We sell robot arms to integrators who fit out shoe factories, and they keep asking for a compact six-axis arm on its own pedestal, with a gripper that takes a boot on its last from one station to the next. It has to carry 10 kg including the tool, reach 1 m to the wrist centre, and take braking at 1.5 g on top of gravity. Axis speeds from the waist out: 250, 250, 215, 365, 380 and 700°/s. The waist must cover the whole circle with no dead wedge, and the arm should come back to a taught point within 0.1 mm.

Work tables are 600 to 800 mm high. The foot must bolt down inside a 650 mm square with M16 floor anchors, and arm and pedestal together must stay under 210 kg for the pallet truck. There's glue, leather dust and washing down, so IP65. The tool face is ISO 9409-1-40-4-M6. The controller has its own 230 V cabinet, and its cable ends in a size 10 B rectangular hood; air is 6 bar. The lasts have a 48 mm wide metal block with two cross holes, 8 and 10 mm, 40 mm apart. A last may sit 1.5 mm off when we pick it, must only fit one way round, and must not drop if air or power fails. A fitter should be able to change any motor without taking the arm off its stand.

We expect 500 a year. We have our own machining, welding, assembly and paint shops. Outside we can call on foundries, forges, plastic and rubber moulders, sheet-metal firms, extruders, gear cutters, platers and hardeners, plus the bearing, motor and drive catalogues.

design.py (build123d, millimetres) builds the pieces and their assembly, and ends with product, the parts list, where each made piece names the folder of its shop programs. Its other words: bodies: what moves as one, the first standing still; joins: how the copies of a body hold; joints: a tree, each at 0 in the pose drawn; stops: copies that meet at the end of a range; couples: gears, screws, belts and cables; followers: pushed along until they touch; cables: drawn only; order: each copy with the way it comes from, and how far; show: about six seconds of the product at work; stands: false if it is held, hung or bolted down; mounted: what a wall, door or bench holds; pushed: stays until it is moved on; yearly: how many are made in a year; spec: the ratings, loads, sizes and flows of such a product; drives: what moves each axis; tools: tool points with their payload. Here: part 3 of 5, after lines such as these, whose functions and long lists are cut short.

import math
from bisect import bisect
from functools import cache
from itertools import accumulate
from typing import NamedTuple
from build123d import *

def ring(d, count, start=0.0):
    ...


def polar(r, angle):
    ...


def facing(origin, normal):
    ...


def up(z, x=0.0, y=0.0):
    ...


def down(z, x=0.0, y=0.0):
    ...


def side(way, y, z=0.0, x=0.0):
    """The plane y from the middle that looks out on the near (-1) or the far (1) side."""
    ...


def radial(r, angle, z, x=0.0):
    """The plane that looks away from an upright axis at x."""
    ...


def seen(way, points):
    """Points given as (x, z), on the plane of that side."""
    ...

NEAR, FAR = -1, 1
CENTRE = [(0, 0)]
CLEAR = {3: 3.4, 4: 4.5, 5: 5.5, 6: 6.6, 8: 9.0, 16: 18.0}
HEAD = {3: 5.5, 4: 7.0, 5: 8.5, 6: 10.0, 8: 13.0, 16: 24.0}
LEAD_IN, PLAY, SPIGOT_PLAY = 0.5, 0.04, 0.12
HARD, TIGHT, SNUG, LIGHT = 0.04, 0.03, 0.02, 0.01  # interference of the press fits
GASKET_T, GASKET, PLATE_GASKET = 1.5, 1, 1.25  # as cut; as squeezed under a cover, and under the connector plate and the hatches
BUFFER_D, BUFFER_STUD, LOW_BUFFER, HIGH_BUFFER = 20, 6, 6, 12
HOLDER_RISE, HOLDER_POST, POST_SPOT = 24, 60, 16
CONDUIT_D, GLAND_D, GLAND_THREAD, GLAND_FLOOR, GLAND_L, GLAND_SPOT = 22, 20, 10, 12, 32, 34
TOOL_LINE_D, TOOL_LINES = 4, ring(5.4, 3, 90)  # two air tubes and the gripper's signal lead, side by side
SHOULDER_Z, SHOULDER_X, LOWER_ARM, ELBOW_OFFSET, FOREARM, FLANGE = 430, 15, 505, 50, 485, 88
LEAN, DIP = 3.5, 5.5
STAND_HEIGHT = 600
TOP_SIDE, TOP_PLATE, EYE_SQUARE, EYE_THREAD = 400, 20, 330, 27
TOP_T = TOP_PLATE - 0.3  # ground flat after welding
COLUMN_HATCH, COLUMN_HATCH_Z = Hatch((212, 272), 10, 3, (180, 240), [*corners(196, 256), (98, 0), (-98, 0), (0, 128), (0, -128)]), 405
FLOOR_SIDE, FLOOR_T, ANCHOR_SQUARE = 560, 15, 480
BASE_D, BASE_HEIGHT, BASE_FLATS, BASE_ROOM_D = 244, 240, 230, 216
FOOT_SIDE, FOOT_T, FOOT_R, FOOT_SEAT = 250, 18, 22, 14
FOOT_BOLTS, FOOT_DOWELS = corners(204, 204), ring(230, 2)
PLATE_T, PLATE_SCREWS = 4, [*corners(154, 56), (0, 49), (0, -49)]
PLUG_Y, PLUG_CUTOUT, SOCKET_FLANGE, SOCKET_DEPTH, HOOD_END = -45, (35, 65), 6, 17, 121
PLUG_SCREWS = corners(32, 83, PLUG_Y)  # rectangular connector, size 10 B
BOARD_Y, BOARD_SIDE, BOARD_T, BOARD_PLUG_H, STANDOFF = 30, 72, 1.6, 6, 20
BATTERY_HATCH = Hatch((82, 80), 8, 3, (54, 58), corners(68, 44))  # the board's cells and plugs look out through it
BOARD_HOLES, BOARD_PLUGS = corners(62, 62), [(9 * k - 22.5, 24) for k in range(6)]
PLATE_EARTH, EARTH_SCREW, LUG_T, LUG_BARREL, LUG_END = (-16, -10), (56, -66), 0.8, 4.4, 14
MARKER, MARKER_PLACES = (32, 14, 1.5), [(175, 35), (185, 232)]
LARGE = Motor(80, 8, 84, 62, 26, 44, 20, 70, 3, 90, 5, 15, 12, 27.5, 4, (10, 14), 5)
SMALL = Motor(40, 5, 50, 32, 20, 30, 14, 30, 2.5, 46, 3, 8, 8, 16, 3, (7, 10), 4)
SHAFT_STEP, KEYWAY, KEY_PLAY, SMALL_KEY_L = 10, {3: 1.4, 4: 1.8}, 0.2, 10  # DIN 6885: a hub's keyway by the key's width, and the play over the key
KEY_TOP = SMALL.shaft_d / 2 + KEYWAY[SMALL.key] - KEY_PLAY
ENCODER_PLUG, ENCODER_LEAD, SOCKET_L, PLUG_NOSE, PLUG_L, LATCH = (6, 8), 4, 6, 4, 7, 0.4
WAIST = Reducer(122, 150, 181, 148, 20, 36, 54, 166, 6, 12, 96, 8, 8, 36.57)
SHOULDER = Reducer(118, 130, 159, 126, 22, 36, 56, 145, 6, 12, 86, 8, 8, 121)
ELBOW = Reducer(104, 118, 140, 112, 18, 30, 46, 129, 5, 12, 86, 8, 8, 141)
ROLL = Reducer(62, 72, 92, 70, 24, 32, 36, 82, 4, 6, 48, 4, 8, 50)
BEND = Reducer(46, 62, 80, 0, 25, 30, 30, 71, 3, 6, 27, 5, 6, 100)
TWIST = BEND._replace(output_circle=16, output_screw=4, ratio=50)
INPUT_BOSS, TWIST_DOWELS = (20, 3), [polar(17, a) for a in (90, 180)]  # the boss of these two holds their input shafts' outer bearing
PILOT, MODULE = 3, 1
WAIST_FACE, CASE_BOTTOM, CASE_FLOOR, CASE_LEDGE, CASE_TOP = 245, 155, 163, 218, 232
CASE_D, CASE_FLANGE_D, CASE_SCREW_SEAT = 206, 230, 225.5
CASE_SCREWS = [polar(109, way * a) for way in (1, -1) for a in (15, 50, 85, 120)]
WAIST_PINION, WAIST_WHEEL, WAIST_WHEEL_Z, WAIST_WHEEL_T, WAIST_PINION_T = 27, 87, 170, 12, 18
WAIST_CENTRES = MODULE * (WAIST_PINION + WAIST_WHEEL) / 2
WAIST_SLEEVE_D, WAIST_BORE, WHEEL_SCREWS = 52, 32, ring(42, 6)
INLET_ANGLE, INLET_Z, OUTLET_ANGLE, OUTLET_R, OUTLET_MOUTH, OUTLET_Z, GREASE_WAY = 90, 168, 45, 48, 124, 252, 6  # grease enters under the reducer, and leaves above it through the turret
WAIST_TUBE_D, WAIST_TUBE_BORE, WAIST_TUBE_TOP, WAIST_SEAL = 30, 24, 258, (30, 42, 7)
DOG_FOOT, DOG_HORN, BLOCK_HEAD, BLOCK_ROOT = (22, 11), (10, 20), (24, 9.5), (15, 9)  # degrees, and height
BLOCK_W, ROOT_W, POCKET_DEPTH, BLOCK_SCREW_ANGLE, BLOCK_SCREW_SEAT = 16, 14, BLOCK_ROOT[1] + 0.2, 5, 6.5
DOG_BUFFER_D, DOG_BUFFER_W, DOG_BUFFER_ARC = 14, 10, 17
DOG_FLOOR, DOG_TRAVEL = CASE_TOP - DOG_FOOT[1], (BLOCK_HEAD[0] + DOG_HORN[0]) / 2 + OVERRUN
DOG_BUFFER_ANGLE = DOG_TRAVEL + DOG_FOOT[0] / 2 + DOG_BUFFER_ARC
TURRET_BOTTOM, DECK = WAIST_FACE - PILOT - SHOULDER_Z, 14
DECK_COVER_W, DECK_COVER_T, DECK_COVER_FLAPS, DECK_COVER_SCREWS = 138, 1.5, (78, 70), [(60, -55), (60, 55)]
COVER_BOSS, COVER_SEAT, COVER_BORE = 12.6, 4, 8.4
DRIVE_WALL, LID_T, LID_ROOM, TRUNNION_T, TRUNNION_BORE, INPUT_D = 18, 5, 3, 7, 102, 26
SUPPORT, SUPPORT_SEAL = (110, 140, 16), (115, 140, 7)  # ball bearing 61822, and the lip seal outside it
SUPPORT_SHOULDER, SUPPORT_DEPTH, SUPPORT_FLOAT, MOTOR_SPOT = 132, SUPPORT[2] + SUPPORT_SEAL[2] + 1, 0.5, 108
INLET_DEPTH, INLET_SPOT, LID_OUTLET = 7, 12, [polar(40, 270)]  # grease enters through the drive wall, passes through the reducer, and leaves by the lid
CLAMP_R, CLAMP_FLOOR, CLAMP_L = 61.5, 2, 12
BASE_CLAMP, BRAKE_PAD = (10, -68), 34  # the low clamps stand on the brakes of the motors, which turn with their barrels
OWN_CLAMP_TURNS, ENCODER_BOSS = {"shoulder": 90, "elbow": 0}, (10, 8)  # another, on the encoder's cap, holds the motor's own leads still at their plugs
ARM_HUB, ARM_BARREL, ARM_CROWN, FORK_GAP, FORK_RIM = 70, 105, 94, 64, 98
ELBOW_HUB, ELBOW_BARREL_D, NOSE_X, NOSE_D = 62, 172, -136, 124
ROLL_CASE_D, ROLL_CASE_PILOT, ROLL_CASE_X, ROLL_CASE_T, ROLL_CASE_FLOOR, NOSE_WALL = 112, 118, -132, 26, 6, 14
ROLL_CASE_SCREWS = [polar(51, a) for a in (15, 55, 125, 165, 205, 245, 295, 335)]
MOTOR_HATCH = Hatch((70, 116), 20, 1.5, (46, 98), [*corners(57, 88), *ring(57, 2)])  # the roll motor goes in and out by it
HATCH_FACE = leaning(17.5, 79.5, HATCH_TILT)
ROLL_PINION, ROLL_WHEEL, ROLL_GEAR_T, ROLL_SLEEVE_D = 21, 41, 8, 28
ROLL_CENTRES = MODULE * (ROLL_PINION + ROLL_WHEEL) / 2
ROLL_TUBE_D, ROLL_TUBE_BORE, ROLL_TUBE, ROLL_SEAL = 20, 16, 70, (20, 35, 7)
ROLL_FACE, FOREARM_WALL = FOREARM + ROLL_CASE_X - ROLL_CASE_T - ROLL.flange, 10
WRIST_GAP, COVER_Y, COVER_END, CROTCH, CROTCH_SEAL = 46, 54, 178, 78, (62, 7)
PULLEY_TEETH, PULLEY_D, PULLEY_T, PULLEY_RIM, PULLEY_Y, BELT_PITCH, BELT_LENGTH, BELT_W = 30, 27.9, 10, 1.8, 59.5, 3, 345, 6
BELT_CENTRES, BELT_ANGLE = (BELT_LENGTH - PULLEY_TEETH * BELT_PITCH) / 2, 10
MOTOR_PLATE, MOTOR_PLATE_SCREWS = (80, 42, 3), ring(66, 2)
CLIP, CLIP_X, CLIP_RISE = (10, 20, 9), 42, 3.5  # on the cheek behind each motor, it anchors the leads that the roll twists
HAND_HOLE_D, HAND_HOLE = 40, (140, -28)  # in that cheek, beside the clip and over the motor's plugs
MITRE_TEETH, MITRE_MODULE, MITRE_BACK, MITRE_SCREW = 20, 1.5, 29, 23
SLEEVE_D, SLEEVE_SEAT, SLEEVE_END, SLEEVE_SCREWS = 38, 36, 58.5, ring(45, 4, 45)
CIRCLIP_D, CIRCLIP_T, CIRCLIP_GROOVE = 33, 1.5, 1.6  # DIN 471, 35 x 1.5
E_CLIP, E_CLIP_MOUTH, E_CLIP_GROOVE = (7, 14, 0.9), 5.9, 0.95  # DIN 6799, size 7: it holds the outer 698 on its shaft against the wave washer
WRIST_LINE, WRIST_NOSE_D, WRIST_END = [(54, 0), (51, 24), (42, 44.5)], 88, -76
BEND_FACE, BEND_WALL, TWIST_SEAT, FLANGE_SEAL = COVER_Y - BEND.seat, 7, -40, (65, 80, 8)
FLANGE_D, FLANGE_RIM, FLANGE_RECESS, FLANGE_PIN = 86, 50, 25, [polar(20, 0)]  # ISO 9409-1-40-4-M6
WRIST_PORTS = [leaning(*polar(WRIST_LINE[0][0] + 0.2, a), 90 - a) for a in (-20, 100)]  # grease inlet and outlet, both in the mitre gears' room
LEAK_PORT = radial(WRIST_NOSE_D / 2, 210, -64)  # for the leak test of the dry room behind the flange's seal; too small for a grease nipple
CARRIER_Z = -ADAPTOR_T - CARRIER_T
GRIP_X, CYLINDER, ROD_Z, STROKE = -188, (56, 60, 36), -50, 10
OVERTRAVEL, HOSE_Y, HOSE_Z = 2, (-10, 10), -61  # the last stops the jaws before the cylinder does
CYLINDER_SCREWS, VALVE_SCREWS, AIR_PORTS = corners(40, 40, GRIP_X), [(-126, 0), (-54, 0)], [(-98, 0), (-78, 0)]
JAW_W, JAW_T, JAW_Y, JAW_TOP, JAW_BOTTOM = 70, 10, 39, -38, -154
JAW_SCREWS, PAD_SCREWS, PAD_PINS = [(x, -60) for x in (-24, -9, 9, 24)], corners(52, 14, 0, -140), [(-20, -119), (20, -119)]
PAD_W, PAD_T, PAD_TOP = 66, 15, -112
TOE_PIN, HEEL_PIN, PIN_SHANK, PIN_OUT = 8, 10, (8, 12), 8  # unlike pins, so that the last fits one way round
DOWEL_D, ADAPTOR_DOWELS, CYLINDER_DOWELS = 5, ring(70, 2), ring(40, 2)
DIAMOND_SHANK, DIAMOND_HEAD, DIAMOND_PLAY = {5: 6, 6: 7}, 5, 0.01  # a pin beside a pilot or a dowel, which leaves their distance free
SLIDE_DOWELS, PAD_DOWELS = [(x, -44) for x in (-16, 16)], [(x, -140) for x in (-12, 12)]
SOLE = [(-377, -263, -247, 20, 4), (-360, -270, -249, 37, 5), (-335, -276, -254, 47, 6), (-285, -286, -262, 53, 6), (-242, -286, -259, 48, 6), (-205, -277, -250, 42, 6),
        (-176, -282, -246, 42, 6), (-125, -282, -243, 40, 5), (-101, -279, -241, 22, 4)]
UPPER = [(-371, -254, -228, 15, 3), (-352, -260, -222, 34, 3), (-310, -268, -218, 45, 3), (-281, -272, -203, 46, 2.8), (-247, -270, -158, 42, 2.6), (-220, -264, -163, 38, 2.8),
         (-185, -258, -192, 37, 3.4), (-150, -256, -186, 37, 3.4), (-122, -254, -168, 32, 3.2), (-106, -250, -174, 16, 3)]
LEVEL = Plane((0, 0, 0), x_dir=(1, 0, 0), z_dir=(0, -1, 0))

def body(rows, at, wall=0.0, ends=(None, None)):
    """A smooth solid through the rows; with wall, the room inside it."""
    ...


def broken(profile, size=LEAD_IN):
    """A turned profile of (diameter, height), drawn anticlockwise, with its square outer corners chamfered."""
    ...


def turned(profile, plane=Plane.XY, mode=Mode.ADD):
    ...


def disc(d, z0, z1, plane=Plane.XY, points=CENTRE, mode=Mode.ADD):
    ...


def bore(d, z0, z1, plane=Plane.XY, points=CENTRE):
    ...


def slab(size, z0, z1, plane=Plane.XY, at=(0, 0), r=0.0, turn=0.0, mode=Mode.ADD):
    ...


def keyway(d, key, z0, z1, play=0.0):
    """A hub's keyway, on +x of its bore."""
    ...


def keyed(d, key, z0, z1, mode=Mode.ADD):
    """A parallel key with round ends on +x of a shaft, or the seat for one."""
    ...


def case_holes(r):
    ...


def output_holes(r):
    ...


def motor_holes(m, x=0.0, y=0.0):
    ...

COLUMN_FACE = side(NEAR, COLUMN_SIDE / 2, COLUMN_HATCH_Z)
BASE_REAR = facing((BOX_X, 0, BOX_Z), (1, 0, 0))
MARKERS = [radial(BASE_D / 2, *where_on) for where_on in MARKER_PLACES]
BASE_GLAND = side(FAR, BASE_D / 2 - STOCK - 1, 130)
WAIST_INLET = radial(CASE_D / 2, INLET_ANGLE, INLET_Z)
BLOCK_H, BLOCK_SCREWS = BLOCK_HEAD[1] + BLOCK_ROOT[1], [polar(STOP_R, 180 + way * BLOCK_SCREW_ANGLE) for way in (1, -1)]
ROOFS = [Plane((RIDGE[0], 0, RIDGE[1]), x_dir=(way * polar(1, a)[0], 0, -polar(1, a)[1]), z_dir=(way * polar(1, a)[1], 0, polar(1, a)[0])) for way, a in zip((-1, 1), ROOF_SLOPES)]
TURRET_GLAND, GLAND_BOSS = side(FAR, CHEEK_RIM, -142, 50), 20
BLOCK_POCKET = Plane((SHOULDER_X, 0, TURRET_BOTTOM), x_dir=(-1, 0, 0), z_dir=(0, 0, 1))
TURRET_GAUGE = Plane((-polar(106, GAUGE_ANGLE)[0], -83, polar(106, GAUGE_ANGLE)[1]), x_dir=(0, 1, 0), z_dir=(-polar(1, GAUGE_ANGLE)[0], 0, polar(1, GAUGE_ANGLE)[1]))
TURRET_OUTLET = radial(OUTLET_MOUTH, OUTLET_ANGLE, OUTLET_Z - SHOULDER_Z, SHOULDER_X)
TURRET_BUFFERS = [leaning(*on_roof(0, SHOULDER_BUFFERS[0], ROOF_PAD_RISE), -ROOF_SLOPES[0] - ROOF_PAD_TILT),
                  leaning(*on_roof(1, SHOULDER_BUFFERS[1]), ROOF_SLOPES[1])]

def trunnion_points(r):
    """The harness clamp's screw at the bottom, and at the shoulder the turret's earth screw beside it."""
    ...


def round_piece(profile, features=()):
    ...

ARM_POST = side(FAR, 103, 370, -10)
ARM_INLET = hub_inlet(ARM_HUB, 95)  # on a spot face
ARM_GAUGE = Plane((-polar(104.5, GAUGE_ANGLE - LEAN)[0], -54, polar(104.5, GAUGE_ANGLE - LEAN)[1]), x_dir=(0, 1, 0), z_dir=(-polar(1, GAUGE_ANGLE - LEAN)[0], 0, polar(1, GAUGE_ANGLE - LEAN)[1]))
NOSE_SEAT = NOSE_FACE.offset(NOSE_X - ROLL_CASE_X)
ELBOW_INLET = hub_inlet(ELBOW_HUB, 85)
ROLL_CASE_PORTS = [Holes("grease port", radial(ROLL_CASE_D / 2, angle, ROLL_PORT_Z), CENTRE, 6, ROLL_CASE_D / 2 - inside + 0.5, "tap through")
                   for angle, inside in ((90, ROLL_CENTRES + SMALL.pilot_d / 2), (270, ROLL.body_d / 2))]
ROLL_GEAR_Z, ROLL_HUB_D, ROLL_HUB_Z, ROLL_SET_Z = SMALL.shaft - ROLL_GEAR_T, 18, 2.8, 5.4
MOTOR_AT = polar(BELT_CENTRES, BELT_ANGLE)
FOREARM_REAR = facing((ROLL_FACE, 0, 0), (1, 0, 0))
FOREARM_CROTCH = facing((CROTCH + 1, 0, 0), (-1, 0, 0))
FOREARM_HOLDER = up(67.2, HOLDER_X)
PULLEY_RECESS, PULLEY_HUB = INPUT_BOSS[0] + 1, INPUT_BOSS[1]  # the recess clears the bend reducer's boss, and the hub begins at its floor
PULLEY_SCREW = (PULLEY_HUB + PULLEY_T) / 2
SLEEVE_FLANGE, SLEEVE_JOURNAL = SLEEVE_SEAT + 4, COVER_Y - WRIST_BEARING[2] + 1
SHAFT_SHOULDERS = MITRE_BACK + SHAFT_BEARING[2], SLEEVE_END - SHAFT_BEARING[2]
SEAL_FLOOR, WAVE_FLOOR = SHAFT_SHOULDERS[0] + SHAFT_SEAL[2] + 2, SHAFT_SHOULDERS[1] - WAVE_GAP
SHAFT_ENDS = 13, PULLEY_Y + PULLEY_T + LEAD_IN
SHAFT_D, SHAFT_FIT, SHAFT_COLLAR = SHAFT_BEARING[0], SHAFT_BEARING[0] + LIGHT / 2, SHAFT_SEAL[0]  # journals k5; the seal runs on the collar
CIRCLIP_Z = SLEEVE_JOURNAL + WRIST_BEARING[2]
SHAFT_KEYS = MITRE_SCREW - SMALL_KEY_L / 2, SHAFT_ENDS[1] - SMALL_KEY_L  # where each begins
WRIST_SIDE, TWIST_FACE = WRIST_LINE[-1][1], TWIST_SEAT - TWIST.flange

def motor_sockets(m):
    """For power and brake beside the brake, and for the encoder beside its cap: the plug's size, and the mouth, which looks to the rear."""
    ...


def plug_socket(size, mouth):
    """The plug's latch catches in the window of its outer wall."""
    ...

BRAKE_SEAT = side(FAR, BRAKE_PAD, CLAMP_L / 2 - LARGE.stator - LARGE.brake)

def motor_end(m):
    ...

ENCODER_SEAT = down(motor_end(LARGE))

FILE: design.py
def motor_encoder(m):
    size, mouth = motor_sockets(m)["encoder"]
    with BuildPart() as p:
        disc(m.encoder_d, motor_end(m), -m.stator - m.brake)
        slab((size[0], size[1] - 2), -SOCKET_L, 0, mouth, at=(-size[0] / 2 - 1, 0))
        bore(m.encoder_d - 6, motor_end(m) + 3, -m.stator - m.brake)
        plug_socket(size, mouth)
        if m is LARGE:
            disc(ENCODER_BOSS[0], -ENCODER_BOSS[1], 0, ENCODER_SEAT)  # with a threaded insert
            bore(4, -7, 0, ENCODER_SEAT)
    return p.part


# ---------------------------------------------------------------- bought: reducers
RUNNING = 0.1


def ring_groove(r):
    """Where the O-ring lies on a reducer's body, and the groove's diameter."""
    return (r.flange + r.length) / 2, r.body_d - 3.2


def reducer_case(r, shaft=0.0):
    """The ring with the pins or the rigid spline; a strain-wave unit is shut behind, up to its input shaft."""
    with BuildPart() as p:
        disc(r.spigot_d - PLAY, 4 if shaft else 6, r.seat)
        disc(r.flange_d - PLAY, r.seat, r.flange)
        if r.body_d:
            disc(r.body_d - PLAY, r.flange, r.length)
        else:
            disc(INPUT_BOSS[0], r.length, r.length + INPUT_BOSS[1])
        if not shaft:
            z, d = ring_groove(r)
            turned([(d, z - 1.4), (r.body_d, z - 1.4), (r.body_d, z + 1.4), (d, z + 1.4)], mode=Mode.SUBTRACT)
        bore(r.output_d + RUNNING, 0, r.length - (3 if shaft else 0))
        bore(r.output_d + 6 + RUNNING, 9 - RUNNING / 2, 15 + RUNNING / 2)  # track of the output bearing
        if shaft:
            bore(shaft + RUNNING, 0, r.length + INPUT_BOSS[1])
        bore(CLEAR[r.screw], r.seat, r.flange, points=case_holes(r))
    return p.part


def reducer_output(r, short=0.0):
    turned(broken([(0, 0), (r.output_d - PLAY, 0), (r.output_d - PLAY, r.length - short), (0, r.length - short)]))
    disc(r.output_d + 6, 9, 15)


def cycloidal_carrier(r):
    with BuildPart() as p:
        reducer_output(r)
        if r is WAIST:
            bore(WAIST_BORE, 0, r.length)
            bore(WAIST_SLEEVE_D + RUNNING, 20, r.length)
            bore(WAIST_SLEEVE_D + 8 + RUNNING, 30 - RUNNING / 2, 40 + RUNNING / 2)
            bore(r.output_screw, 0, 14, points=output_holes(r))
            bore(GREASE_WAY, 0, r.length, points=[polar(OUTLET_R, -OUTLET_ANGLE)])
        else:
            bore(INPUT_D + RUNNING, 0, r.length)
            bore(INPUT_D + 30, 0, PILOT)
            bore(GREASE_WAY, 0, r.length, points=ring(INPUT_D + 22, 3))  # the grease's ways past the cranks and discs
            bore(CLEAR[8], 0, r.length, points=output_holes(r))
            bore(14, r.length - 10, r.length, points=output_holes(r))
    return p.part


WAIST_SLEEVE_END = WAIST_FACE - WAIST_WHEEL_Z - WAIST_WHEEL_T + PILOT


def waist_sleeve():
    with BuildPart() as p:
        turned(broken([(0, 21), (WAIST_SLEEVE_D - PLAY, 21), (WAIST_SLEEVE_D - PLAY, WAIST_SLEEVE_END), (0, WAIST_SLEEVE_END)]))
        disc(WAIST_SLEEVE_D + 8, 30, 40)  # centre gear
        bore(WAIST_BORE, 0, WAIST_SLEEVE_END)
        bore(4, WAIST_SLEEVE_END - 9, WAIST_SLEEVE_END, points=WHEEL_SCREWS)
    return p.part


INPUT_SEAT = 30


def input_gear(r):
    start, floor = SHAFT_STEP - DRIVE_WALL, LARGE.shaft - DRIVE_WALL + 1
    with BuildPart() as p:
        turned(broken([(LARGE.shaft_d + PLAY, start), (INPUT_D, start), (INPUT_D, r.length), (CLEAR[4], r.length), (CLEAR[4], floor), (LARGE.shaft_d + PLAY, floor)], 1))
        keyway(LARGE.shaft_d, LARGE.key, start, floor)
        bore(8, INPUT_SEAT, r.length)
    return p.part


ROLL_SHAFT_D = ROLL_SLEEVE_D + 4  # the hollow input shaft runs through the output, so an anvil bears on its end while the wheel is pressed on


def flexspline(r):
    with BuildPart() as p:
        reducer_output(r, 3 + RUNNING)
        bore(r.output_d - 3, r.length - 11, r.length)
        if r is ROLL:
            bore(ROLL_SHAFT_D + 1, 0, r.length)
        if r is TWIST:
            bore(DOWEL_D, 0, 7, points=TWIST_DOWELS)
        bore(r.output_screw, 0, 11, points=output_holes(r))
    return p.part


ROLL_INPUT = [ROLL_CASE_T + ROLL.flange - z for z in (SMALL.shaft, ROLL_GEAR_Z - 1)]  # the input shaft's collar and its end
BEND_INPUT = PULLEY_Y + PULLEY_HUB - BEND_FACE, PULLEY_Y + PULLEY_T - BEND_FACE
TWIST_INPUT = -MITRE_BACK - TWIST_FACE, -SHAFT_ENDS[0] - TWIST_FACE


def wave_generator(r, shaft, collar, end):
    with BuildPart() as p:
        disc(r.output_d - 3 - RUNNING, r.length - 11 + RUNNING, r.length - 3 - RUNNING)
        turned(broken([(0, r.length - 4), (shaft + 4, r.length - 4), (shaft + 4, collar), (shaft, collar), (shaft, end), (0, end)], 0.3))
        if r is ROLL:
            disc(ROLL_SHAFT_D, 1, r.length - 4)
            bore(ROLL_TUBE_D + 1, 0, end)
            slab((3, LARGE.key - PLAY), collar, end - 1, at=(shaft / 2, 0))
        else:
            keyed(shaft, SMALL.key, collar + 0.2, min(collar + SMALL_KEY_L, end - 0.4))
    return p.part


# ---------------------------------------------------------------- bought: standard parts
@cache
def cap_screw(d, length):
    with BuildPart() as p:
        turned([(0, -length), (d - 0.7, -length), (d, 0.35 - length), (d, 0), (HEAD[d], 0), (HEAD[d], 0.9 * d), (HEAD[d] - 0.2 * d, d), (0, d)])
        socket(0.82 * d, d, 0.55 * d)
    return p.part


def socket(flats, top, depth):
    with BuildSketch(Plane.XY.offset(top)) as hexagon:
        RegularPolygon(flats / 2, 6, major_radius=False)
    extrude(hexagon.sketch, -depth, mode=Mode.SUBTRACT)


@cache
def button_screw(length):
    with BuildPart() as p:
        turned([(0, -length), (3.2, -length), (4, 0.4 - length), (4, 0), (7.6, 0), (7.6, 0.4), (6.4, 1.4), (3.6, 2.2), (0, 2.2)])
        socket(2.5, 2.2, 1.4)
    return p.part


@cache
def set_screw(d, length):
    with BuildPart() as p:
        turned([(0, -length), (d - 0.7, -length), (d, 0.35 - length), (d, 0), (0, 0)])
        socket(d / 2, 0, min(2 + d // 8, length / 2))
    return p.part


def grease_plug():
    with BuildPart() as p:
        turned([(0, -LID_T), (4.3, -LID_T), (5, 0.35 - LID_T), (5, 0), (8.5, 0), (8.5, 3), (7.5, 3.5), (0, 3.5)])
        socket(3, 3.5, 3)
    return p.part


def tube(bore_d, d, length, edge=0.0):
    profile = [(bore_d, 0), (d, 0), (d, length), (bore_d, length)]
    return round_piece(broken(profile, edge) if edge else profile)


def dowel(d, length):
    return round_piece(broken([(0, 0), (d, 0), (d, length), (0, length)], 0.6))


def diamond_pin(d):
    """Its shank, to p6, points to -z, and the lands of its head, to g6, look along y."""
    with BuildPart() as p:
        turned(broken([(0, -DIAMOND_SHANK[d]), (d + SNUG, -DIAMOND_SHANK[d]), (d + SNUG, 0), (0, 0)], 0.6))
        turned(broken([(0, 0), (d - DIAMOND_PLAY, 0), (d - DIAMOND_PLAY, DIAMOND_HEAD), (0, DIAMOND_HEAD)], 0.6))
        with BuildSketch():
            Circle(d)
            Polygon(*[(x * 0.35 * d, y * 0.8 * d) for x, y in ring(2, 4)], align=None, mode=Mode.SUBTRACT)
        extrude(amount=DIAMOND_HEAD, mode=Mode.SUBTRACT)
    return p.part


def ball_row(sizes, play=0.0, mode=Mode.ADD):
    """A bearing's balls as one ring, or their raceway."""
    d, outside, width = sizes
    with Locations((0, 0, width / 2)):
        Torus((d + outside) / 4, 0.15 * (outside - d) + play, mode=mode)


def inner_ring(sizes):
    d, outside, width = sizes
    race = d + 0.32 * (outside - d)
    with BuildPart() as p:
        turned(broken([(d, 0), (race, 0), (race, width), (d, width)], 0.3))
        ball_row(sizes, PLAY / 2, Mode.SUBTRACT)
    return p.part


def outer_ring(sizes):
    """With its balls and seals."""
    d, outside, width = sizes
    race, land = d + 0.32 * (outside - d) + PLAY, outside - 0.3 * (outside - d)
    with BuildPart() as p:
        turned(broken([(land, 0), (outside, 0), (outside, width), (land, width), (land, width - 0.4), (race, width - 0.4), (race, 0.4), (land, 0.4)], 0.3))
        ball_row(sizes)
    return p.part


def lip_seal(sizes, wall=1.5):
    """Its lip is drawn into the shaft that it presses on."""
    d, outside, width = sizes
    heel, rim = d + 2 * wall, outside - 2 * wall
    return round_piece([(heel, 0), (outside, 0), (outside, width), (rim, width), (rim, wall), (heel + 2, wall), (heel, width - 1), (d - 0.6, width - 2)])


def cable_bush(d):
    """Its barb grips a tube of that bore."""
    return round_piece([(d - 2, -1.5), (d + 3, -1.5), (d + 3, 0), (d, 0), (d, 6), (d + 0.5, 6), (d - 0.4, 10), (d - 2, 10)])


def harness_clamp(width, rise):
    """Its sponge-lined bar snaps shut on the leads."""
    with BuildPart() as p:
        slab((20, CLAMP_L), 0, rise - 4, r=2)
        slab((width + 4, CLAMP_L), rise - 4, rise + 4, r=2)
        slab((width, CLAMP_L), rise - 2.6, rise + 2.6, mode=Mode.SUBTRACT)
        bore(CLEAR[4], 0, CLAMP_FLOOR)
        bore(COVER_BORE, CLAMP_FLOOR, rise + 4)
    return p.part


CLIP_LANES = [(way * (SMALL.plug[1] / 2 + 1), CLIP_RISE) for way in (-1, 1)]


def lead_clip():
    """The two leads snap in from its sides, and its brass insert takes the screw."""
    with BuildPart() as p:
        slab(CLIP[:2], 0, CLIP[2], r=1)
        bore(SMALL.lead + 0.2, -CLIP[0], CLIP[0], Plane.YZ, CLIP_LANES)
        bore(4, 0, CLIP[2])
    return p.part


def parallel_key():
    with BuildPart() as p:
        keyed(SHAFT_D, SMALL.key, 0, SMALL_KEY_L)
    return p.part


def stop_buffer(height):
    return round_piece([(0, -BUFFER_STUD), (6, -BUFFER_STUD), (6, 0), (BUFFER_D, 0), (BUFFER_D, height - 0.5), (BUFFER_D - 1, height), (0, height)])

def grease_nipple():
    """Its stem reaches through the base's wall into the gear case."""
    out = (BASE_D - CASE_D) / 2 + 1
    with BuildPart() as p:
        turned([(0, -8), (8, -8), (8, 0), (8.6, 0), (8.6, out), (5, out), (5, out + 7), (6.5, out + 8), (6.5, out + 9.5), (4, out + 11), (0, out + 11)])
        with BuildSketch(Plane.XY.offset(out)):
            RegularPolygon(5.5, 6, major_radius=False)
        extrude(amount=4)
        bore(3, -8, out + 8)
    return p.part


def axial_seal(sizes, top):
    """Its lip is drawn into the face at top, and leans outward so that spray presses it shut."""
    d, outside, width = sizes
    return round_piece([(d, 0), (outside, 0), (outside, width), (d + 4, width), (outside, top), (outside - 1, top + 0.4), (d, width)])


def earth_lug():
    with BuildPart() as p:
        disc(8, 0, LUG_T)
        slab((8, 3), 0, LUG_T, at=(4, 0))
        disc(LUG_BARREL, 7, LUG_END, facing((0, 0, LUG_BARREL / 2 + 0.1), (1, 0, 0)))
        bore(4.3, 0, LUG_T)
    return p.part


def standoff(flats, d, length, stud):
    with BuildPart() as p:
        with BuildSketch():
            RegularPolygon(flats / 2, 6, major_radius=False)
        extrude(amount=length)
        disc(d, -stud, 0)
        bore(d, length - 2 * d, length)
    return p.part


def circlip():
    with BuildPart() as p:
        with BuildSketch():
            with Locations((-0.9, 0)):
                Circle(CIRCLIP_D / 2 + 3)
            with Locations(*[(CIRCLIP_D / 2 + 2.4, way * 4) for way in (-1, 1)]):
                Circle(2.8)
                Circle(1.25, mode=Mode.SUBTRACT)
            Circle(CIRCLIP_D / 2, mode=Mode.SUBTRACT)
            with Locations((CIRCLIP_D / 2, 0)):
                Rectangle(12, 3, mode=Mode.SUBTRACT)
        extrude(amount=CIRCLIP_T)
    return p.part


def e_clip():
    groove, outside, t = E_CLIP
    with BuildPart() as p:
        with BuildSketch():
            Circle(outside / 2)
            Circle(groove / 2, mode=Mode.SUBTRACT)
            Rectangle(outside, E_CLIP_MOUTH, align=(Align.MIN, Align.CENTER), mode=Mode.SUBTRACT)
        extrude(amount=t)
    return p.part


def end_seal(d, width):
    return round_piece([(d - 4, -width), (d, -width), (d, 0), (0, 0), (0, -2), (d - 4, -2)])


def o_ring(bore_d, cord):
    with BuildPart() as p:
        Torus((bore_d + cord) / 2, cord / 2)
    return p.part


def belt():
    with BuildPart() as p:
        with BuildSketch():
            with Locations((BELT_CENTRES / 2, 0)):
                SlotCenterToCenter(BELT_CENTRES, PULLEY_D + 2.4)
                SlotCenterToCenter(BELT_CENTRES, PULLEY_D, mode=Mode.SUBTRACT)
        extrude(amount=BELT_W)
    return p.part


def mitre_gear():
    """The apex of its pitch cone lies at the origin, and a tooth on +x."""
    r, m = MITRE_MODULE * MITRE_TEETH / 2, MITRE_MODULE
    toe, slant = 0.72, math.sqrt(0.5)
    flank = [(-1.35 * m, 1.0 * m), (-0.5 * m, 0.86 * m), (0, 0.72 * m), (0.5 * m, 0.52 * m), (0.95 * m, 0.28 * m)]
    heel = [Vector(r + h * slant, way * w, r - h * slant) for way in (1, -1) for h, w in flank[::way]]
    tooth = Solid.make_loft([Wire.make_polygon([v * k for v in heel]) for k in (1, toe)], ruled=True)
    root = (r - 1.25 * m * slant, r + 1.25 * m * slant)
    with BuildPart() as p:
        turned([(8, toe * root[1]), (2 * toe * root[0], toe * root[1]), (2 * root[0], root[1]), (2 * root[0] - 1, root[1] + 1), (22, root[1] + 1), (22, MITRE_BACK - 1), (11.4, MITRE_BACK - 1), (11.4, MITRE_BACK), (8, MITRE_BACK)])
        with PolarLocations(0, MITRE_TEETH):
            add(tooth)
        keyway(SHAFT_D, SMALL.key, 0, MITRE_BACK)
        bore(3, 0, 12, facing((0, 0, MITRE_SCREW), (1, 0, 0)))
    return p.part


def conduit_gland():
    """The conduit locks in its socket, and its rubber insert seals and grips the three lines."""
    with BuildPart() as p:
        turned(broken([(0, -GLAND_THREAD), (GLAND_D, -GLAND_THREAD), (GLAND_D, 0), (26, 0), (26, GLAND_L), (CONDUIT_D + 0.4, GLAND_L), (CONDUIT_D + 0.4, GLAND_FLOOR), (0, GLAND_FLOOR)]))
        with BuildSketch():
            RegularPolygon(13.5, 6, major_radius=False)
        extrude(amount=7)
        bore(TOOL_LINE_D + 0.2, -GLAND_THREAD, GLAND_FLOOR, points=TOOL_LINES)
    return p.part


def conduit_holder():
    with BuildPart() as p:
        turned([(0, -6), (6, -6), (6, 0), (14, 0), (14, 9), (0, 9)])
        turned(broken([(23, -15), (38, -15), (38, 15), (23, 15)], 2), facing((0, 0, HOLDER_RISE), (1, 0, 0)))
    return p.part


# ---------------------------------------------------------------- bought: gripper units, and the work
RODS, PISTON_D, RACK_D, RACK_PINION = (-21, 7), 12, 6, 26  # two racks on one pinion keep the jaws in step
RACK = -(RACK_D + RACK_PINION) / 2, -61
RACK_ENDS = RACK[1] - RACK_D / 2, RACK[1] + RACK_D / 2
VALVE_X, VALVE_H, VALVE_BASE = (VALVE_SCREWS[0][0] + VALVE_SCREWS[1][0]) / 2, 26, (94, 46)
VALVE, OVERRIDE, OVERRIDE_X, OVERRIDE_DEPTH = (92, 34), (20, 16), -108, 5
THROTTLE_D, THROTTLES = 6, [(8, -17), (8, 17)]
PORT_DEPTH, PORT_RING, PORT_SEAT = 5, (6, 1.5), 1.15
CYLINDER_PORTS = [facing((CYLINDER[0] / 2, y, HOSE_Z), (1, 0, 0)) for y in HOSE_Y]
VALVE_PORTS = [facing((VALVE_X - VALVE_BASE[0] / 2, y, HOSE_Z), (-1, 0, 0)) for y in HOSE_Y]


def gripper_cylinder():
    with BuildPart() as p:
        slab(CYLINDER[:2], CARRIER_Z - CYLINDER[2], CARRIER_Z, r=2)
        for way in (NEAR, FAR):
            rods = [(-way * x, 0) for x in RODS]
            bore(8 + PLAY, -20, CYLINDER[1] / 2, side(way, 0, ROD_Z), rods)
            bore(PISTON_D + PLAY, -20 - OVERTRAVEL, -12 + STROKE, side(way, 0, ROD_Z), rods)
            bore(RACK_D + PLAY, -20 - OVERTRAVEL - 1, CYLINDER[1] / 2, side(way, 0), seen(way, [(-way * RACK[0], RACK[1])]))
        bore(RACK_PINION + PLAY, RACK_ENDS[0] - PLAY, RACK_ENDS[1] + PLAY)
        for port in CYLINDER_PORTS:
            bore(5, -PORT_DEPTH, 0, port)
        bore(4, CARRIER_Z - 10, CARRIER_Z, points=[(x - GRIP_X, y) for x, y in CYLINDER_SCREWS])
        bore(DOWEL_D, CARRIER_Z - 6, CARRIER_Z, points=CYLINDER_DOWELS)
    return p.part


SWITCH, SWITCH_Y = (5, 22), -14
SWITCH_X = (CYLINDER[0] + SWITCH[0]) / 2


def jaw_switch():
    """On the cylinder's rear face, beside the magnet in the far jaw's rear piston; it closes when the jaws stand on a seated last."""
    with BuildPart() as p:
        slab(SWITCH, ROD_Z - 2.5, ROD_Z + 2.5, at=(SWITCH_X, SWITCH_Y), r=0.5)
    return p.part


def jaw_pin(d):
    """Its cone finds the last's hole; the heel's pin is a diamond, which leaves the holes' distance free."""
    with BuildPart() as p:
        turned([(0, -PIN_OUT), (d - 4, -PIN_OUT), (d, 4 - PIN_OUT), (d, 0), (0, 0)])
        if d == HEEL_PIN:
            slab((0.8 * d, 0.8 * d), -PIN_OUT, 0, turn=45, mode=Mode.INTERSECT)
            slab((0.7 * d, 2 * d), -PIN_OUT, 0, mode=Mode.INTERSECT)
        turned([(0, 0), (PIN_SHANK[0], 0), (PIN_SHANK[0], PIN_SHANK[1] - 0.6), (PIN_SHANK[0] - 1.2, PIN_SHANK[1]), (0, PIN_SHANK[1])])
    return p.part


def gripper_slide():
    """In the frame of its jaw."""
    rods = [(x, ROD_Z) for x in RODS]
    with BuildPart() as p:
        slab((CYLINDER[0], 28), -6, 0, at=(0, JAW_TOP - 14), r=2)
        disc(8, -JAW_Y - 20, -6, points=rods)
        disc(PISTON_D, -JAW_Y - 20, -JAW_Y - 12, points=rods)
        disc(RACK_D, -JAW_Y - 20, -6, points=[RACK])
        bore(4, -6, 0, points=JAW_SCREWS)
        bore(DOWEL_D, -6, 0, points=SLIDE_DOWELS)
    return p.part


def valve_controls():
    """The recess of the manual override, where valve and base meet, and the sunk throttle screws above and below it."""
    face = side(NEAR, VALVE[1] / 2, CARRIER_Z - VALVE_H, OVERRIDE_X)
    slab(OVERRIDE, -OVERRIDE_DEPTH, VALVE_H, face, r=1, mode=Mode.SUBTRACT)
    bore(THROTTLE_D, -OVERRIDE_DEPTH, VALVE_H, face, THROTTLES)


def valve():
    """Takes its supply and its pilot air through its mounting face, from the carrier's two fittings."""
    with BuildPart() as p:
        slab(VALVE, CARRIER_Z - VALVE_H, CARRIER_Z, at=(VALVE_X, 0), r=2)
        bore(CLEAR[4], CARRIER_Z - VALVE_H, CARRIER_Z, points=VALVE_SCREWS)
        bore(PORT_RING[0] + 2 * PORT_RING[1], CARRIER_Z - PORT_SEAT, CARRIER_Z, points=AIR_PORTS)
        bore(4, CARRIER_Z - PORT_DEPTH, CARRIER_Z, points=AIR_PORTS)
        valve_controls()
    return p.part


def valve_base():
    low = CARRIER_Z - 2 * VALVE_H
    with BuildPart() as p:
        slab(VALVE_BASE, low, low + VALVE_H, at=(VALVE_X, 0), r=1)
        for way in (NEAR, FAR):
            slab((VALVE_BASE[0], 6), low + 13, low + 18, at=(VALVE_X, way * 21), mode=Mode.SUBTRACT)
        bore(CLEAR[4], low, low + VALVE_H, points=VALVE_SCREWS)
        disc(13, low - 26, low, points=[(VALVE_X - 38, 14)])  # silencer
        valve_controls()
        for port in VALVE_PORTS:
            bore(5, -PORT_DEPTH, 0, port)
    return p.part


def air_fitting():
    return round_piece([(2.5, -5), (5, -5), (5, 0), (10, 0), (10, 9), (8, 9), (8, 13), (4, 13), (4, 4), (2.5, 4)])


def hose_barb():
    with BuildPart() as p:
        turned([(0, -4), (5, -4), (5, 0), (2.6, 0), (2.6, 5), (3.2, 5), (2.4, 8), (0, 8)])
        with BuildSketch():
            RegularPolygon(3.5, 6, major_radius=False)
        extrude(amount=3)
        bore(1.8, -4, 8)
    return p.part


LAST_TOP, LAST_W, LAST_X = -128, 2 * (JAW_Y - PAD_T), -177


@cache
def last_cone():
    with BuildPart() as p:
        with BuildSketch(up(LAST_TOP, LAST_X)):
            SlotOverall(112, LAST_W - 2)
        extrude(amount=-90)
    return p.part


def last_block():
    with BuildPart() as p:
        slab((92, LAST_W), LAST_TOP, LAST_TOP + 18, at=(GRIP_X + 6, 0), r=6)
        for way, play in ((NEAR, PLAY), (FAR, 0.2)):  # the near pins locate it, and the far ones only carry it
            for (x, z), d in zip(PAD_PINS, (TOE_PIN, HEEL_PIN)):
                turned([(0, -PIN_OUT - 1), (d + play, -PIN_OUT - 1), (d + play, -LEAD_IN), (d + play + 2 * LEAD_IN, 0), (0, 0)], side(way, LAST_W / 2, z, GRIP_X + x), Mode.SUBTRACT)
    return p.part


@cache
def sole_body():
    return body(SOLE, LEVEL)


def boot_sole():
    with BuildPart() as p:
        add(sole_body())
        for x in (-320, -296, -272, -248, -160, -136):  # tread
            slab((6, 130), -295, -276 if x > -300 else -272, at=(x, 0), mode=Mode.SUBTRACT)
    return p.part


def boot_upper():
    with BuildPart() as p:
        add(body(UPPER, LEVEL))
        add([sole_body(), last_cone()], mode=Mode.SUBTRACT)
    return p.part


# ---------------------------------------------------------------- where each copy stands, and the body that it moves with
BASE = Pos(0, 0, STAND_HEIGHT)
TURRET = BASE * Pos(-SHOULDER_X, 0, SHOULDER_Z)
LINK = TURRET * Rot(0, LEAN, 0)
HOUSING = LINK * Pos(0, 0, LOWER_ARM) * Rot(0, -LEAN - DIP, 0)
FORE = HOUSING * Pos(-FOREARM, 0, ELBOW_OFFSET)
WRIST = FORE * Rot(0, DIP, 0)
TOOL = WRIST * Pos(0, 0, -FLANGE)
OVER, ROUND = Rot(180, 0, 0), Rot(0, 0, 180)
PLATE = BASE * BASE_REAR.offset(PLATE_GASKET).location
BOARD = PLATE * Pos(BOARD_Y, 0, -STANDOFF - BOARD_T)
WAIST_UNIT = BASE * down(WAIST_FACE).location
ROLL_BOX = HOUSING * NOSE_SEAT.location
ROLL_UNIT = ROLL_BOX * Pos(0, 0, ROLL_CASE_T + ROLL.flange) * Rot(0, 180, 0)
BEND_UNIT, TWIST_UNIT = side(NEAR, BEND_FACE).location, WRIST * Pos(0, 0, TWIST_FACE)
SLEEVE = WRIST * side(FAR, 0).location
SHAFT = SLEEVE * Rot(0, 0, 180 / MITRE_TEETH)
JAWS = {name: TOOL * Pos(GRIP_X, 0, 0) * turn * side(NEAR, JAW_Y).location for name, turn in (("near jaw", Pos()), ("far jaw", ROUND))}
BELT_SIDES = {"bend": NEAR, "twist": FAR}
MOTORS = {  # axis: motor, the body that carries it, its place
    "waist": (LARGE, "base", BASE * Pos(WAIST_CENTRES, 0, CASE_BOTTOM)),
    "shoulder": (LARGE, "lower arm", LINK * side(NEAR, ARM_HUB - PILOT - DRIVE_WALL).location),
    "elbow": (LARGE, "elbow", HOUSING * side(NEAR, ELBOW_HUB - PILOT - DRIVE_WALL).location),
    "roll": (SMALL, "elbow", ROLL_BOX * Pos(0, ROLL_CENTRES) * Rot(0, 0, 90)),
    **{axis: (SMALL, "forearm", FORE * side(way, COVER_Y).location * Pos(*MOTOR_AT) * Rot(0, 0, BELT_ANGLE)) for axis, way in BELT_SIDES.items()}}
SOCKET_TURNS = {"waist": -90, "elbow": 90, "roll": 180}  # a motor's case is turned to where its plugs have room
DOG = BASE * Pos(0, 0, DOG_FLOOR)
POST = LINK * ARM_POST.location
GLANDS = {"base": BASE * BASE_GLAND.location * ROUND, "turret": TURRET * TURRET_GLAND.location}
FORKS = {  # axis: reducer, half width of the barrel, the fork's body and frame, the barrel's body and frame
    "shoulder": (SHOULDER, ARM_HUB, "turret", TURRET, "lower arm", LINK),
    "elbow": (ELBOW, ELBOW_HUB, "lower arm", LINK * Pos(0, 0, LOWER_ARM), "elbow", HOUSING)}
COPIES, BOUGHT, JOINS = {}, {}, []


def place(name, body_name, frame, points=CENTRE, z=0.0):
    """Adds copies of a piece, and gives their names."""
    there = COPIES.setdefault(name, [])
    there += [(body_name, frame * Pos(x, y, z)) for x, y in points]
    return [f"{name}-{k + 1}" for k in range(len(there) - len(points), len(there))]


def screws(d, length, body_name, frame, points=CENTRE, z=0.0, kind="Screw"):
    name = f"{kind} M{d}x{length}"
    BOUGHT[name] = {"bought": f"{ {'Screw': 'ISO4762', 'Cover screw': 'ISO7380', 'Set screw': 'ISO4026'}[kind]} M{d}x{length}", "finish": "blackened steel"}
    return place(name, body_name, frame, points, z)


def hub_screw(body_name, frame, z):
    """The set screw that bears on a hub's key, and holds the hub along its shaft."""
    return screws(3, 4, body_name, frame * radial(KEY_TOP + 4, 0, z).location, kind="Set screw")


def port_plugs(d, body_name, frame, planes, sunk=0.0):
    return [put(screws(d, d, body_name, frame * plane.location, z=-sunk, kind="Set screw"), travel=30) for plane in planes]


def where(copy):
    name, _, number = copy.rpartition("-")
    return COPIES[name][int(number) - 1][1]


def spot(frame, point=(0, 0, 0)):
    return [round(v, 4) for v in (frame * Pos(*point)).position]


def heading(frame, way=(0, 0, 1)):
    return [round(v, 6) for v in ((frame * Pos(*way)).position - frame.position).normalized()]


def put(copies, way=(0, 0, 1), travel=70):
    """A step of the assembly: the copies come in from way, in the frame of the first."""
    return {"put": copies, "from": heading(where(copies[0]), way), "travel": travel}


def group(name, steps, frame, way=(0, 0, 1), travel=150):
    return [{"group": name, "steps": steps}, {"put": ["@" + name], "from": heading(frame, way), "travel": travel}]


BELOW = (0, 0, -1)


def stator_frame(axis):
    return MOTORS[axis][2] * Rot(0, 0, SOCKET_TURNS.get(axis, 0))


def own_clamp_frame(axis):
    return stator_frame(axis) * ENCODER_SEAT.location * Rot(0, 0, OWN_CLAMP_TURNS[axis])


def motor_parts(axis):
    m, carrier, frame = MOTORS[axis]
    size = "Large" if m is LARGE else "Small"
    return place(f"{size} motor rotor", f"{axis} rotor", frame) + [place(f"{size} motor {part}", carrier, stator_frame(axis))[0] for part in ("stator", "brake", "encoder")]


def motor_screws(axis):
    m, carrier, frame = MOTORS[axis]
    return put(screws(m.screw, 16 if m is LARGE else 8 if axis in BELT_SIDES else 10, carrier, frame * OVER, motor_holes(m), m.flange))


def motor_plugs(axis):
    m, carrier, _ = MOTORS[axis]
    size, plugs = "Large" if m is LARGE else "Small", []
    for (_, mouth), name, part in zip(motor_sockets(m).values(), (f"{size} motor plug", "Encoder plug"), ("stator", "encoder")):
        plugs += place(name, carrier, stator_frame(axis) * mouth.location)
        JOINS.append([plugs[-1], f"{size} motor {part}-{list(MOTORS).index(axis) % 3 + 1}", "snap"])
    return put(plugs, travel=PLUG_L)


def clamp_steps(name, body_name, frame):
    return [put(place(name, body_name, frame), travel=30), put(screws(4, 8, body_name, frame, z=CLAMP_FLOOR, kind="Cover screw"), travel=30)]


def earth_steps(body_name, frame):
    return [put(place("Earth lug", body_name, frame), travel=20), put(screws(4, 6, body_name, frame, z=LUG_T), travel=30)]


def bush_steps(name, body_name, frame, z0, z1):
    return [put(place(name, body_name, end), BELOW, 20) for end in (frame * Pos(0, 0, z0), frame * Pos(0, 0, z1) * OVER)]


def hatch_steps(name, h, body_name, frame, length):
    return [put(place(f"{name} gasket", body_name, frame)), put(place(f"{name} hatch", body_name, frame, z=PLATE_GASKET)),
            put(screws(4, length, body_name, frame, h.screws, PLATE_GASKET + h.t, "Cover screw"))]


def diamonds(name, body_name, frame, points, seat, datum=(0, 0)):
    """Diamond pins, pressed into the seat whose face is frame. Their lands stand square to the line from the pilot or dowel at datum."""
    pins = [place(name, body_name, frame * Pos(x, y) * Rot(0, 0, math.degrees(math.atan2(y - datum[1], x - datum[0]))))[0] for x, y in points]
    JOINS.extend([pin, seat, "press"] for pin in pins)
    return pins


def dowel_pair(body_name, frame, points, seat, inside=6, name="Long dowel"):
    """A round dowel and a diamond pin, pressed into the seat whose face is frame."""
    pin = place(name, body_name, frame, points[:1], -inside)
    JOINS.append([*pin, seat, "press"])
    return put(pin + diamonds("Diamond pin", body_name, frame, points[1:], seat, points[0]))


def pedestal_steps():
    return [put(place("Floor plate", "base", Pos())),
            put(place("Column", "base", Pos(0, 0, FLOOR_T))),
            put(place("Top plate", "base", BASE * Pos(0, 0, -TOP_T))),
            put(place("Lifting eye", "base", BASE * Pos(-EYE_SQUARE / 2, -EYE_SQUARE / 2) * Rot(0, 0, 10))),
            put(place("Foot dowel", "base", BASE, FOOT_DOWELS, -10)),
            *group("base", [put(place("Base", "base", BASE)), put(place("Foot cover", "base", BASE * down(1).location))], BASE, travel=70),
            put(place("Foot washer", "base", BASE, FOOT_BOLTS, FOOT_SEAT), travel=260),
            put(screws(16, 35, "base", BASE, FOOT_BOLTS, FOOT_SEAT + 3), travel=280),
            *hatch_steps("Pedestal", COLUMN_HATCH, "base", Pos(0, 0, FLOOR_T) * COLUMN_FACE.location, 12)]


def waist_steps():
    motor = MOTORS["waist"][2]
    pinion_top = SHAFT_STEP + WAIST_PINION_T
    wheel, block = BASE * Pos(0, 0, WAIST_WHEEL_Z), TURRET * BLOCK_POCKET.offset(-BLOCK_HEAD[1]).location
    buffers = [DOG * Pos(0, 0, DOG_FOOT[1] / 2) * turn * Rot(0, 0, DOG_BUFFER_ANGLE - DOG_BUFFER_ARC / 2) for turn in (Pos(), OVER)]
    return [*group("waist drive", [
        put(place("Waist gear case", "base", BASE)),
        put(place("Waist tube", "base", BASE), travel=90),
        *bush_steps("Waist bush", "base", BASE, CASE_BOTTOM, WAIST_TUBE_TOP),
        *clamp_steps("Harness clamp", "base", BASE * down(CASE_BOTTOM, *BASE_CLAMP).location * Rot(0, 0, 90)),
        put([place("Dog buffer", "base", frame)[0] for frame in buffers]),
        *earth_steps("base", BASE * down(CASE_BOTTOM, *EARTH_SCREW).location),
        *group("waist motor", [put(motor_parts("waist")), put(place("Waist pinion", "waist rotor", motor, z=SHAFT_STEP)), put(place("Shaft washer", "waist rotor", motor, z=pinion_top)),
                               put(screws(4, 12, "waist rotor", motor, z=pinion_top + 2)), motor_plugs("waist")], motor, BELOW, 50),
        motor_screws("waist"),
        *group("waist reducer", [put(place("Waist reducer case", "base", WAIST_UNIT) + place("Waist reducer carrier", "turret", WAIST_UNIT) + place("Waist reducer input", "waist input", WAIST_UNIT)),
                                 put(place("Waist O-ring", "base", WAIST_UNIT, z=ring_groove(WAIST)[0])),
                                 put(place("Waist wheel", "waist input", wheel), BELOW), put(screws(4, 16, "waist input", wheel * OVER, WHEEL_SCREWS))], BASE, travel=110),
        put(screws(WAIST.screw, 30, "base", WAIST_UNIT * OVER, case_holes(WAIST), -WAIST.seat))], BASE, travel=250),
        put(screws(6, 20, "base", BASE, CASE_SCREWS, CASE_SCREW_SEAT)),
        put(place("Grease nipple", "base", BASE * WAIST_INLET.location)),
        put(place("Base seal", "base", BASE, z=CASE_TOP)),
        put(place("Stop dog", "stop dog", DOG)),
        *group("turret", [put(place("Turret", "turret", TURRET)), put(place("Waist seal", "turret", BASE * down(WAIST_FACE + WAIST_SEAL[2]).location)),
                          put(place("Stop block", "turret", block), BELOW), put(screws(6, 25, "turret", block * OVER, BLOCK_SCREWS, -BLOCK_SCREW_SEAT))], BASE),
        put(screws(8, 25, "turret", BASE, output_holes(WAIST), WAIST_FACE + DECK), travel=320),
        put(place("Deck cover", "turret", TURRET), travel=260),
        *[put(screws(4, 8, "turret", TURRET * roof.location, DECK_COVER_SCREWS, DECK_COVER_T, "Cover screw"), travel=260) for roof in ROOFS],
        *[put(place("Low buffer", "turret", TURRET * plane.location)) for plane in TURRET_BUFFERS]]


def barrel_steps(axis):
    """The support bearing and its seal, lip outward, go into the barrel before it enters its fork."""
    _, hub, fork, _, barrel, frame = FORKS[axis]
    bearing = frame * side(FAR, hub - SUPPORT_DEPTH).location
    return [put(place("Support bearing outer ring", barrel, bearing) + place("Support bearing inner ring", fork, bearing)),
            put(place("Support seal", barrel, bearing, z=SUPPORT_DEPTH - SUPPORT_SEAL[2]))]


def fork_steps(axis):
    r, hub, fork, fork_frame, barrel, frame = FORKS[axis]
    name, face = axis.title(), side(NEAR, hub - PILOT).location
    case, carrier, trunnion = fork_frame * face, frame * face, fork_frame * side(FAR, hub - PILOT).location
    clamp, *earth = [trunnion * Pos(x, y, r.seat + TRUNNION_T) for x, y in trunnion_points(r)]
    return [put(place(f"{name} reducer case", fork, case) + place(f"{name} reducer carrier", barrel, carrier), travel=100),
            put(screws(8, r.length + 4, barrel, carrier, output_holes(r), r.length - 10), travel=90),
            *group(f"{axis} motor", [put(motor_parts(axis)), put(place(f"{name} reducer input", f"{axis} rotor", carrier)), put(screws(4, 30, f"{axis} rotor", carrier, z=INPUT_SEAT)),
                                     *clamp_steps("Low harness clamp", barrel, stator_frame(axis) * BRAKE_SEAT.location)], MOTORS[axis][2], BELOW, 260),
            {**motor_screws(axis), "travel": 180},
            put(place(f"{name} O-ring", fork, case, z=ring_groove(r)[0])),
            put(place(f"{name} lid", fork, case)),
            put(screws(r.screw, 5 * r.screw, fork, case, case_holes(r), r.flange + LID_T)),
            put(place("Grease plug", fork, case, LID_OUTLET, r.length + LID_ROOM + LID_T)),
            put(place(f"{name} trunnion", fork, trunnion), travel=90),
            put(screws(r.screw, 4 * r.screw - 4, fork, trunnion, case_holes(r), r.seat + TRUNNION_T)),
            motor_plugs(axis),
            *clamp_steps("Low harness clamp", barrel, own_clamp_frame(axis)),
            *clamp_steps("Harness clamp", fork, clamp),
            *[step for frame in earth for step in earth_steps(fork, frame * Rot(0, 0, 90))]]


def roll_steps():
    motor, turn = MOTORS["roll"][2], Rot(0, 0, 90)
    rear = FORE * FOREARM_REAR.location
    return [*group("roll drive", [
        put(place("Roll gear case", "elbow", ROLL_BOX)),
        put(place("Roll tube", "elbow", ROLL_BOX)),
        *bush_steps("Roll bush", "elbow", ROLL_BOX, 0, ROLL_TUBE),
        *port_plugs(6, "elbow", ROLL_BOX, [port.plane for port in ROLL_CASE_PORTS]),
        *group("roll reducer", [put(place("Roll reducer case", "elbow", ROLL_UNIT) + place("Roll reducer output", "forearm", ROLL_UNIT) + place("Roll reducer input", "roll input", ROLL_UNIT * turn)),
                                put(place("Roll wheel", "roll input", ROLL_BOX * turn, z=ROLL_GEAR_Z), BELOW)], ROLL_BOX, travel=80),
        put(screws(ROLL.screw, 16, "elbow", ROLL_UNIT * OVER, case_holes(ROLL), -ROLL.seat))], ROLL_BOX, travel=120),
        put(screws(5, 40, "elbow", ROLL_BOX, ROLL_CASE_SCREWS, ROLL_CASE_T)),
        *group("roll motor", [put(motor_parts("roll")), put(place("Roll pinion", "roll rotor", motor)), put(hub_screw("roll rotor", motor, ROLL_SET_Z)), motor_plugs("roll")], motor, BELOW, 240),
        {**motor_screws("roll"), "travel": 220},
        *hatch_steps("Motor", MOTOR_HATCH, "elbow", HOUSING * HATCH_FACE.location, 10),
        *group("forearm", [put(place("Forearm", "forearm", FORE)), put(place("Roll seal", "forearm", rear, z=-ROLL_SEAL[2]))], ROLL_BOX, travel=90),
        put(screws(ROLL.output_screw, 20, "forearm", rear * OVER, output_holes(ROLL), FOREARM_WALL), travel=380),
        put(place("End seal", "forearm", FORE * FOREARM_CROTCH.offset(-2).location), travel=150)]


def wrist_steps():
    bend, gear = FORE * BEND_UNIT, WRIST * OVER
    bearings = [place(f"Shaft bearing {part} ring", owner, SLEEVE, z=z) for z in (MITRE_BACK, SHAFT_SHOULDERS[1]) for part, owner in (("outer", "wrist"), ("inner", "bevel shaft"))]
    return [*group("wrist", [put(place("Wrist housing", "wrist", WRIST)), put(place("Wrist seal", "wrist", SLEEVE, z=SLEEVE_FLANGE)), *port_plugs(6, "wrist", WRIST, WRIST_PORTS)], WRIST, (-1, 0, 0), 130),
            put(place("Bend reducer case", "forearm", bend) + place("Bend reducer output", "wrist", WRIST * BEND_UNIT) + place("Bend reducer input", "bend input", bend)),
            put(screws(BEND.screw, 12, "forearm", bend, case_holes(BEND), BEND.flange)),
            put(screws(BEND.output_screw, 16, "wrist", WRIST * BEND_UNIT * OVER, output_holes(BEND), BEND_WALL), travel=130),
            *group("twist drive", [put(place("Twist reducer case", "wrist", TWIST_UNIT) + place("Twist reducer output", "flange", TWIST_UNIT) + place("Twist reducer input", "twist input", TWIST_UNIT)),
                                   put(place("Mitre gear", "twist input", gear), BELOW), put(hub_screw("twist input", gear, MITRE_SCREW))], WRIST, BELOW, 90),
            put(screws(TWIST.screw, 10, "wrist", TWIST_UNIT * OVER, case_holes(TWIST), -TWIST.seat)),
            put(place("Flange seal", "wrist", WRIST, z=WRIST_END), BELOW),
            *group("tool flange", [put(place("Tool flange", "flange", TOOL)), put(diamonds("Diamond pin", "flange", TWIST_UNIT, TWIST_DOWELS, "Tool flange-1")),
                                   put(diamonds("Flange dowel", "flange", TOOL * OVER, FLANGE_PIN, "Tool flange-1"))], TOOL, BELOW, 70),
            put(screws(TWIST.output_screw, 16, "flange", TOOL * OVER, output_holes(TWIST), -10)),
            *group("bevel cartridge", [put(place("Bevel sleeve", "wrist", SLEEVE)), put(place("Shaft seal", "wrist", SLEEVE * down(SEAL_FLOOR).location)),
                                       put(place("Bevel shaft", "bevel shaft", SHAFT)), put(bearings[0] + bearings[1], BELOW),
                                       put(place("Wave washer", "wrist", SLEEVE, z=WAVE_FLOOR)), put(bearings[2] + bearings[3]),
                                       put(place("E-clip", "bevel shaft", SHAFT, z=SLEEVE_END), (-1, 0, 0), 30),
                                       put([place("Key", "bevel shaft", SHAFT, z=z)[0] for z in SHAFT_KEYS], (1, 0, 0), 30),
                                       put(place("Mitre gear", "bevel shaft", SHAFT), BELOW), put(hub_screw("bevel shaft", SHAFT, MITRE_SCREW))], SLEEVE, travel=80),
            put(screws(3, 10, "wrist", SLEEVE, SLEEVE_SCREWS, SLEEVE_FLANGE)),
            put(place("Wrist bearing outer ring", "forearm", SLEEVE, z=SLEEVE_JOURNAL) + place("Wrist bearing inner ring", "wrist", SLEEVE, z=SLEEVE_JOURNAL)),
            put(place("Circlip", "wrist", SLEEVE, z=CIRCLIP_Z), travel=30)]


def clip_frame(axis):
    return MOTORS[axis][2] * Pos(CLIP_X, 0, -COVER_Y - WRIST_GAP)


def clip_steps(axis):
    """Once the motor is in, the clip is snapped on its leads at the hand hole, and slid behind the cheek to its screw."""
    frame = clip_frame(axis)
    path = [list(HAND_HOLE_D / 2 * Vector(heading(frame, (-1, 0, 0)))), list(40 * Vector(heading(frame, BELOW)))]
    return [{"put": place("Lead clip", "forearm", frame), "path": path}, put(screws(4, 16, "forearm", frame * OVER, z=COVER_Y - WRIST_GAP))]

def belt_steps(axis, driven_body, driven_frame):
    motor = MOTORS[axis][2]
    drive, driven = motor * Pos(0, 0, PULLEY_Y - COVER_Y + PULLEY_T) * OVER, driven_frame * Pos(0, 0, PULLEY_Y)
    run = FORE * side(BELT_SIDES[axis], PULLEY_Y + (PULLEY_T - BELT_W) / 2).location * Rot(0, 0, BELT_ANGLE)
    return [*group(f"{axis} motor", [put(motor_parts(axis)), put(place("Motor plate", "forearm", motor)), motor_screws(axis), put(place("Pulley", f"{axis} rotor", drive), BELOW),
                                     put(hub_screw(f"{axis} rotor", drive, PULLEY_SCREW)), motor_plugs(axis)], motor, travel=130),
            put(screws(4, 10, "forearm", motor, MOTOR_PLATE_SCREWS, MOTOR_PLATE[2])),
            put(place("Pulley", driven_body, driven)),
            put(hub_screw(driven_body, driven, PULLEY_SCREW)),
            {"put": place("Belt", "forearm", run), "in_place": "wound"}]  # the endless belt is slipped over both pulleys, then the motor is slid back and clamped


def cover_steps(name, kind, body_name, frames, rim, points):
    steps = []
    for frame in frames:
        seat, holes = frame * rim.location, seen(FAR, points)
        cover, limiters, gasket = place(f"{name} {kind}", body_name, frame), place("Limiter", body_name, seat, holes, -GASKET), place(f"{name} gasket", body_name, frame)
        JOINS.extend([*[[limiter, *cover, "press"] for limiter in limiters], [*gasket, *cover, "glue"]])
        steps += [*group(cover[0].lower(), [put(cover), put(limiters, BELOW, 20), put(gasket, (0, -1, 0), 20)], seat, travel=70),
                  put(screws(4, 12, body_name, seat, holes, COVER_SEAT, "Cover screw"))]
    return steps


def connector_steps():
    """The plate is wired in front of the box, on the leads' service loop."""
    socket_frame = PLATE * Pos(PLUG_Y, 0, PLATE_T)
    return [put(place("Connector gasket", "base", PLATE, z=-PLATE_GASKET)),
            *group("connector plate", [put(place("Connector plate", "base", PLATE)), put(place("Standoff", "base", PLATE * down(0, BOARD_Y).location, BOARD_HOLES)),
                                       *earth_steps("base", PLATE * down(0, *PLATE_EARTH).location * Rot(0, 0, 90)),
                                       put(place("Battery board", "base", BOARD), BELOW), put(screws(3, 6, "base", BOARD * OVER, BOARD_HOLES)),
                                       put(place("Base socket", "base", socket_frame) + place("Cable hood", "base", socket_frame)),
                                       put(screws(4, 10, "base", PLATE, PLUG_SCREWS, PLATE_T + SOCKET_FLANGE), travel=130)], PLATE, travel=60),
            put(screws(5, 12, "base", PLATE, PLATE_SCREWS, PLATE_T)),
            *hatch_steps("Battery", BATTERY_HATCH, "base", PLATE * Pos(BOARD_Y, 0, PLATE_T), 8)]


def fitting_steps():
    steps = [*port_plugs(6, "turret", TURRET, [TURRET_GAUGE]), *port_plugs(6, "lower arm", LINK, [ARM_GAUGE]), *port_plugs(5, "wrist", WRIST, [LEAK_PORT]),
             *port_plugs(8, "turret", TURRET, [TURRET_OUTLET], 1.5), *port_plugs(8, "lower arm", LINK, [ARM_INLET]), *port_plugs(8, "elbow", HOUSING, [ELBOW_INLET], 1.5)]
    for plane, turn in zip(MARKERS, (90, 0)):
        frame = BASE * plane.location * Rot(0, 0, turn)
        steps += [put(place("Marker plate", "base", frame)), put(screws(4, 6, "base", frame, z=MARKER[2], kind="Cover screw"))]
    return [*steps, *[put(place("Conduit gland", owner, frame)) for owner, frame in GLANDS.items()],
            put(place("Holder post", "lower arm", POST)), put(place("Conduit holder", "lower arm", POST * Rot(0, 0, 90), z=HOLDER_POST)),
            put(place("Conduit holder", "forearm", FORE * FOREARM_HOLDER.location))]
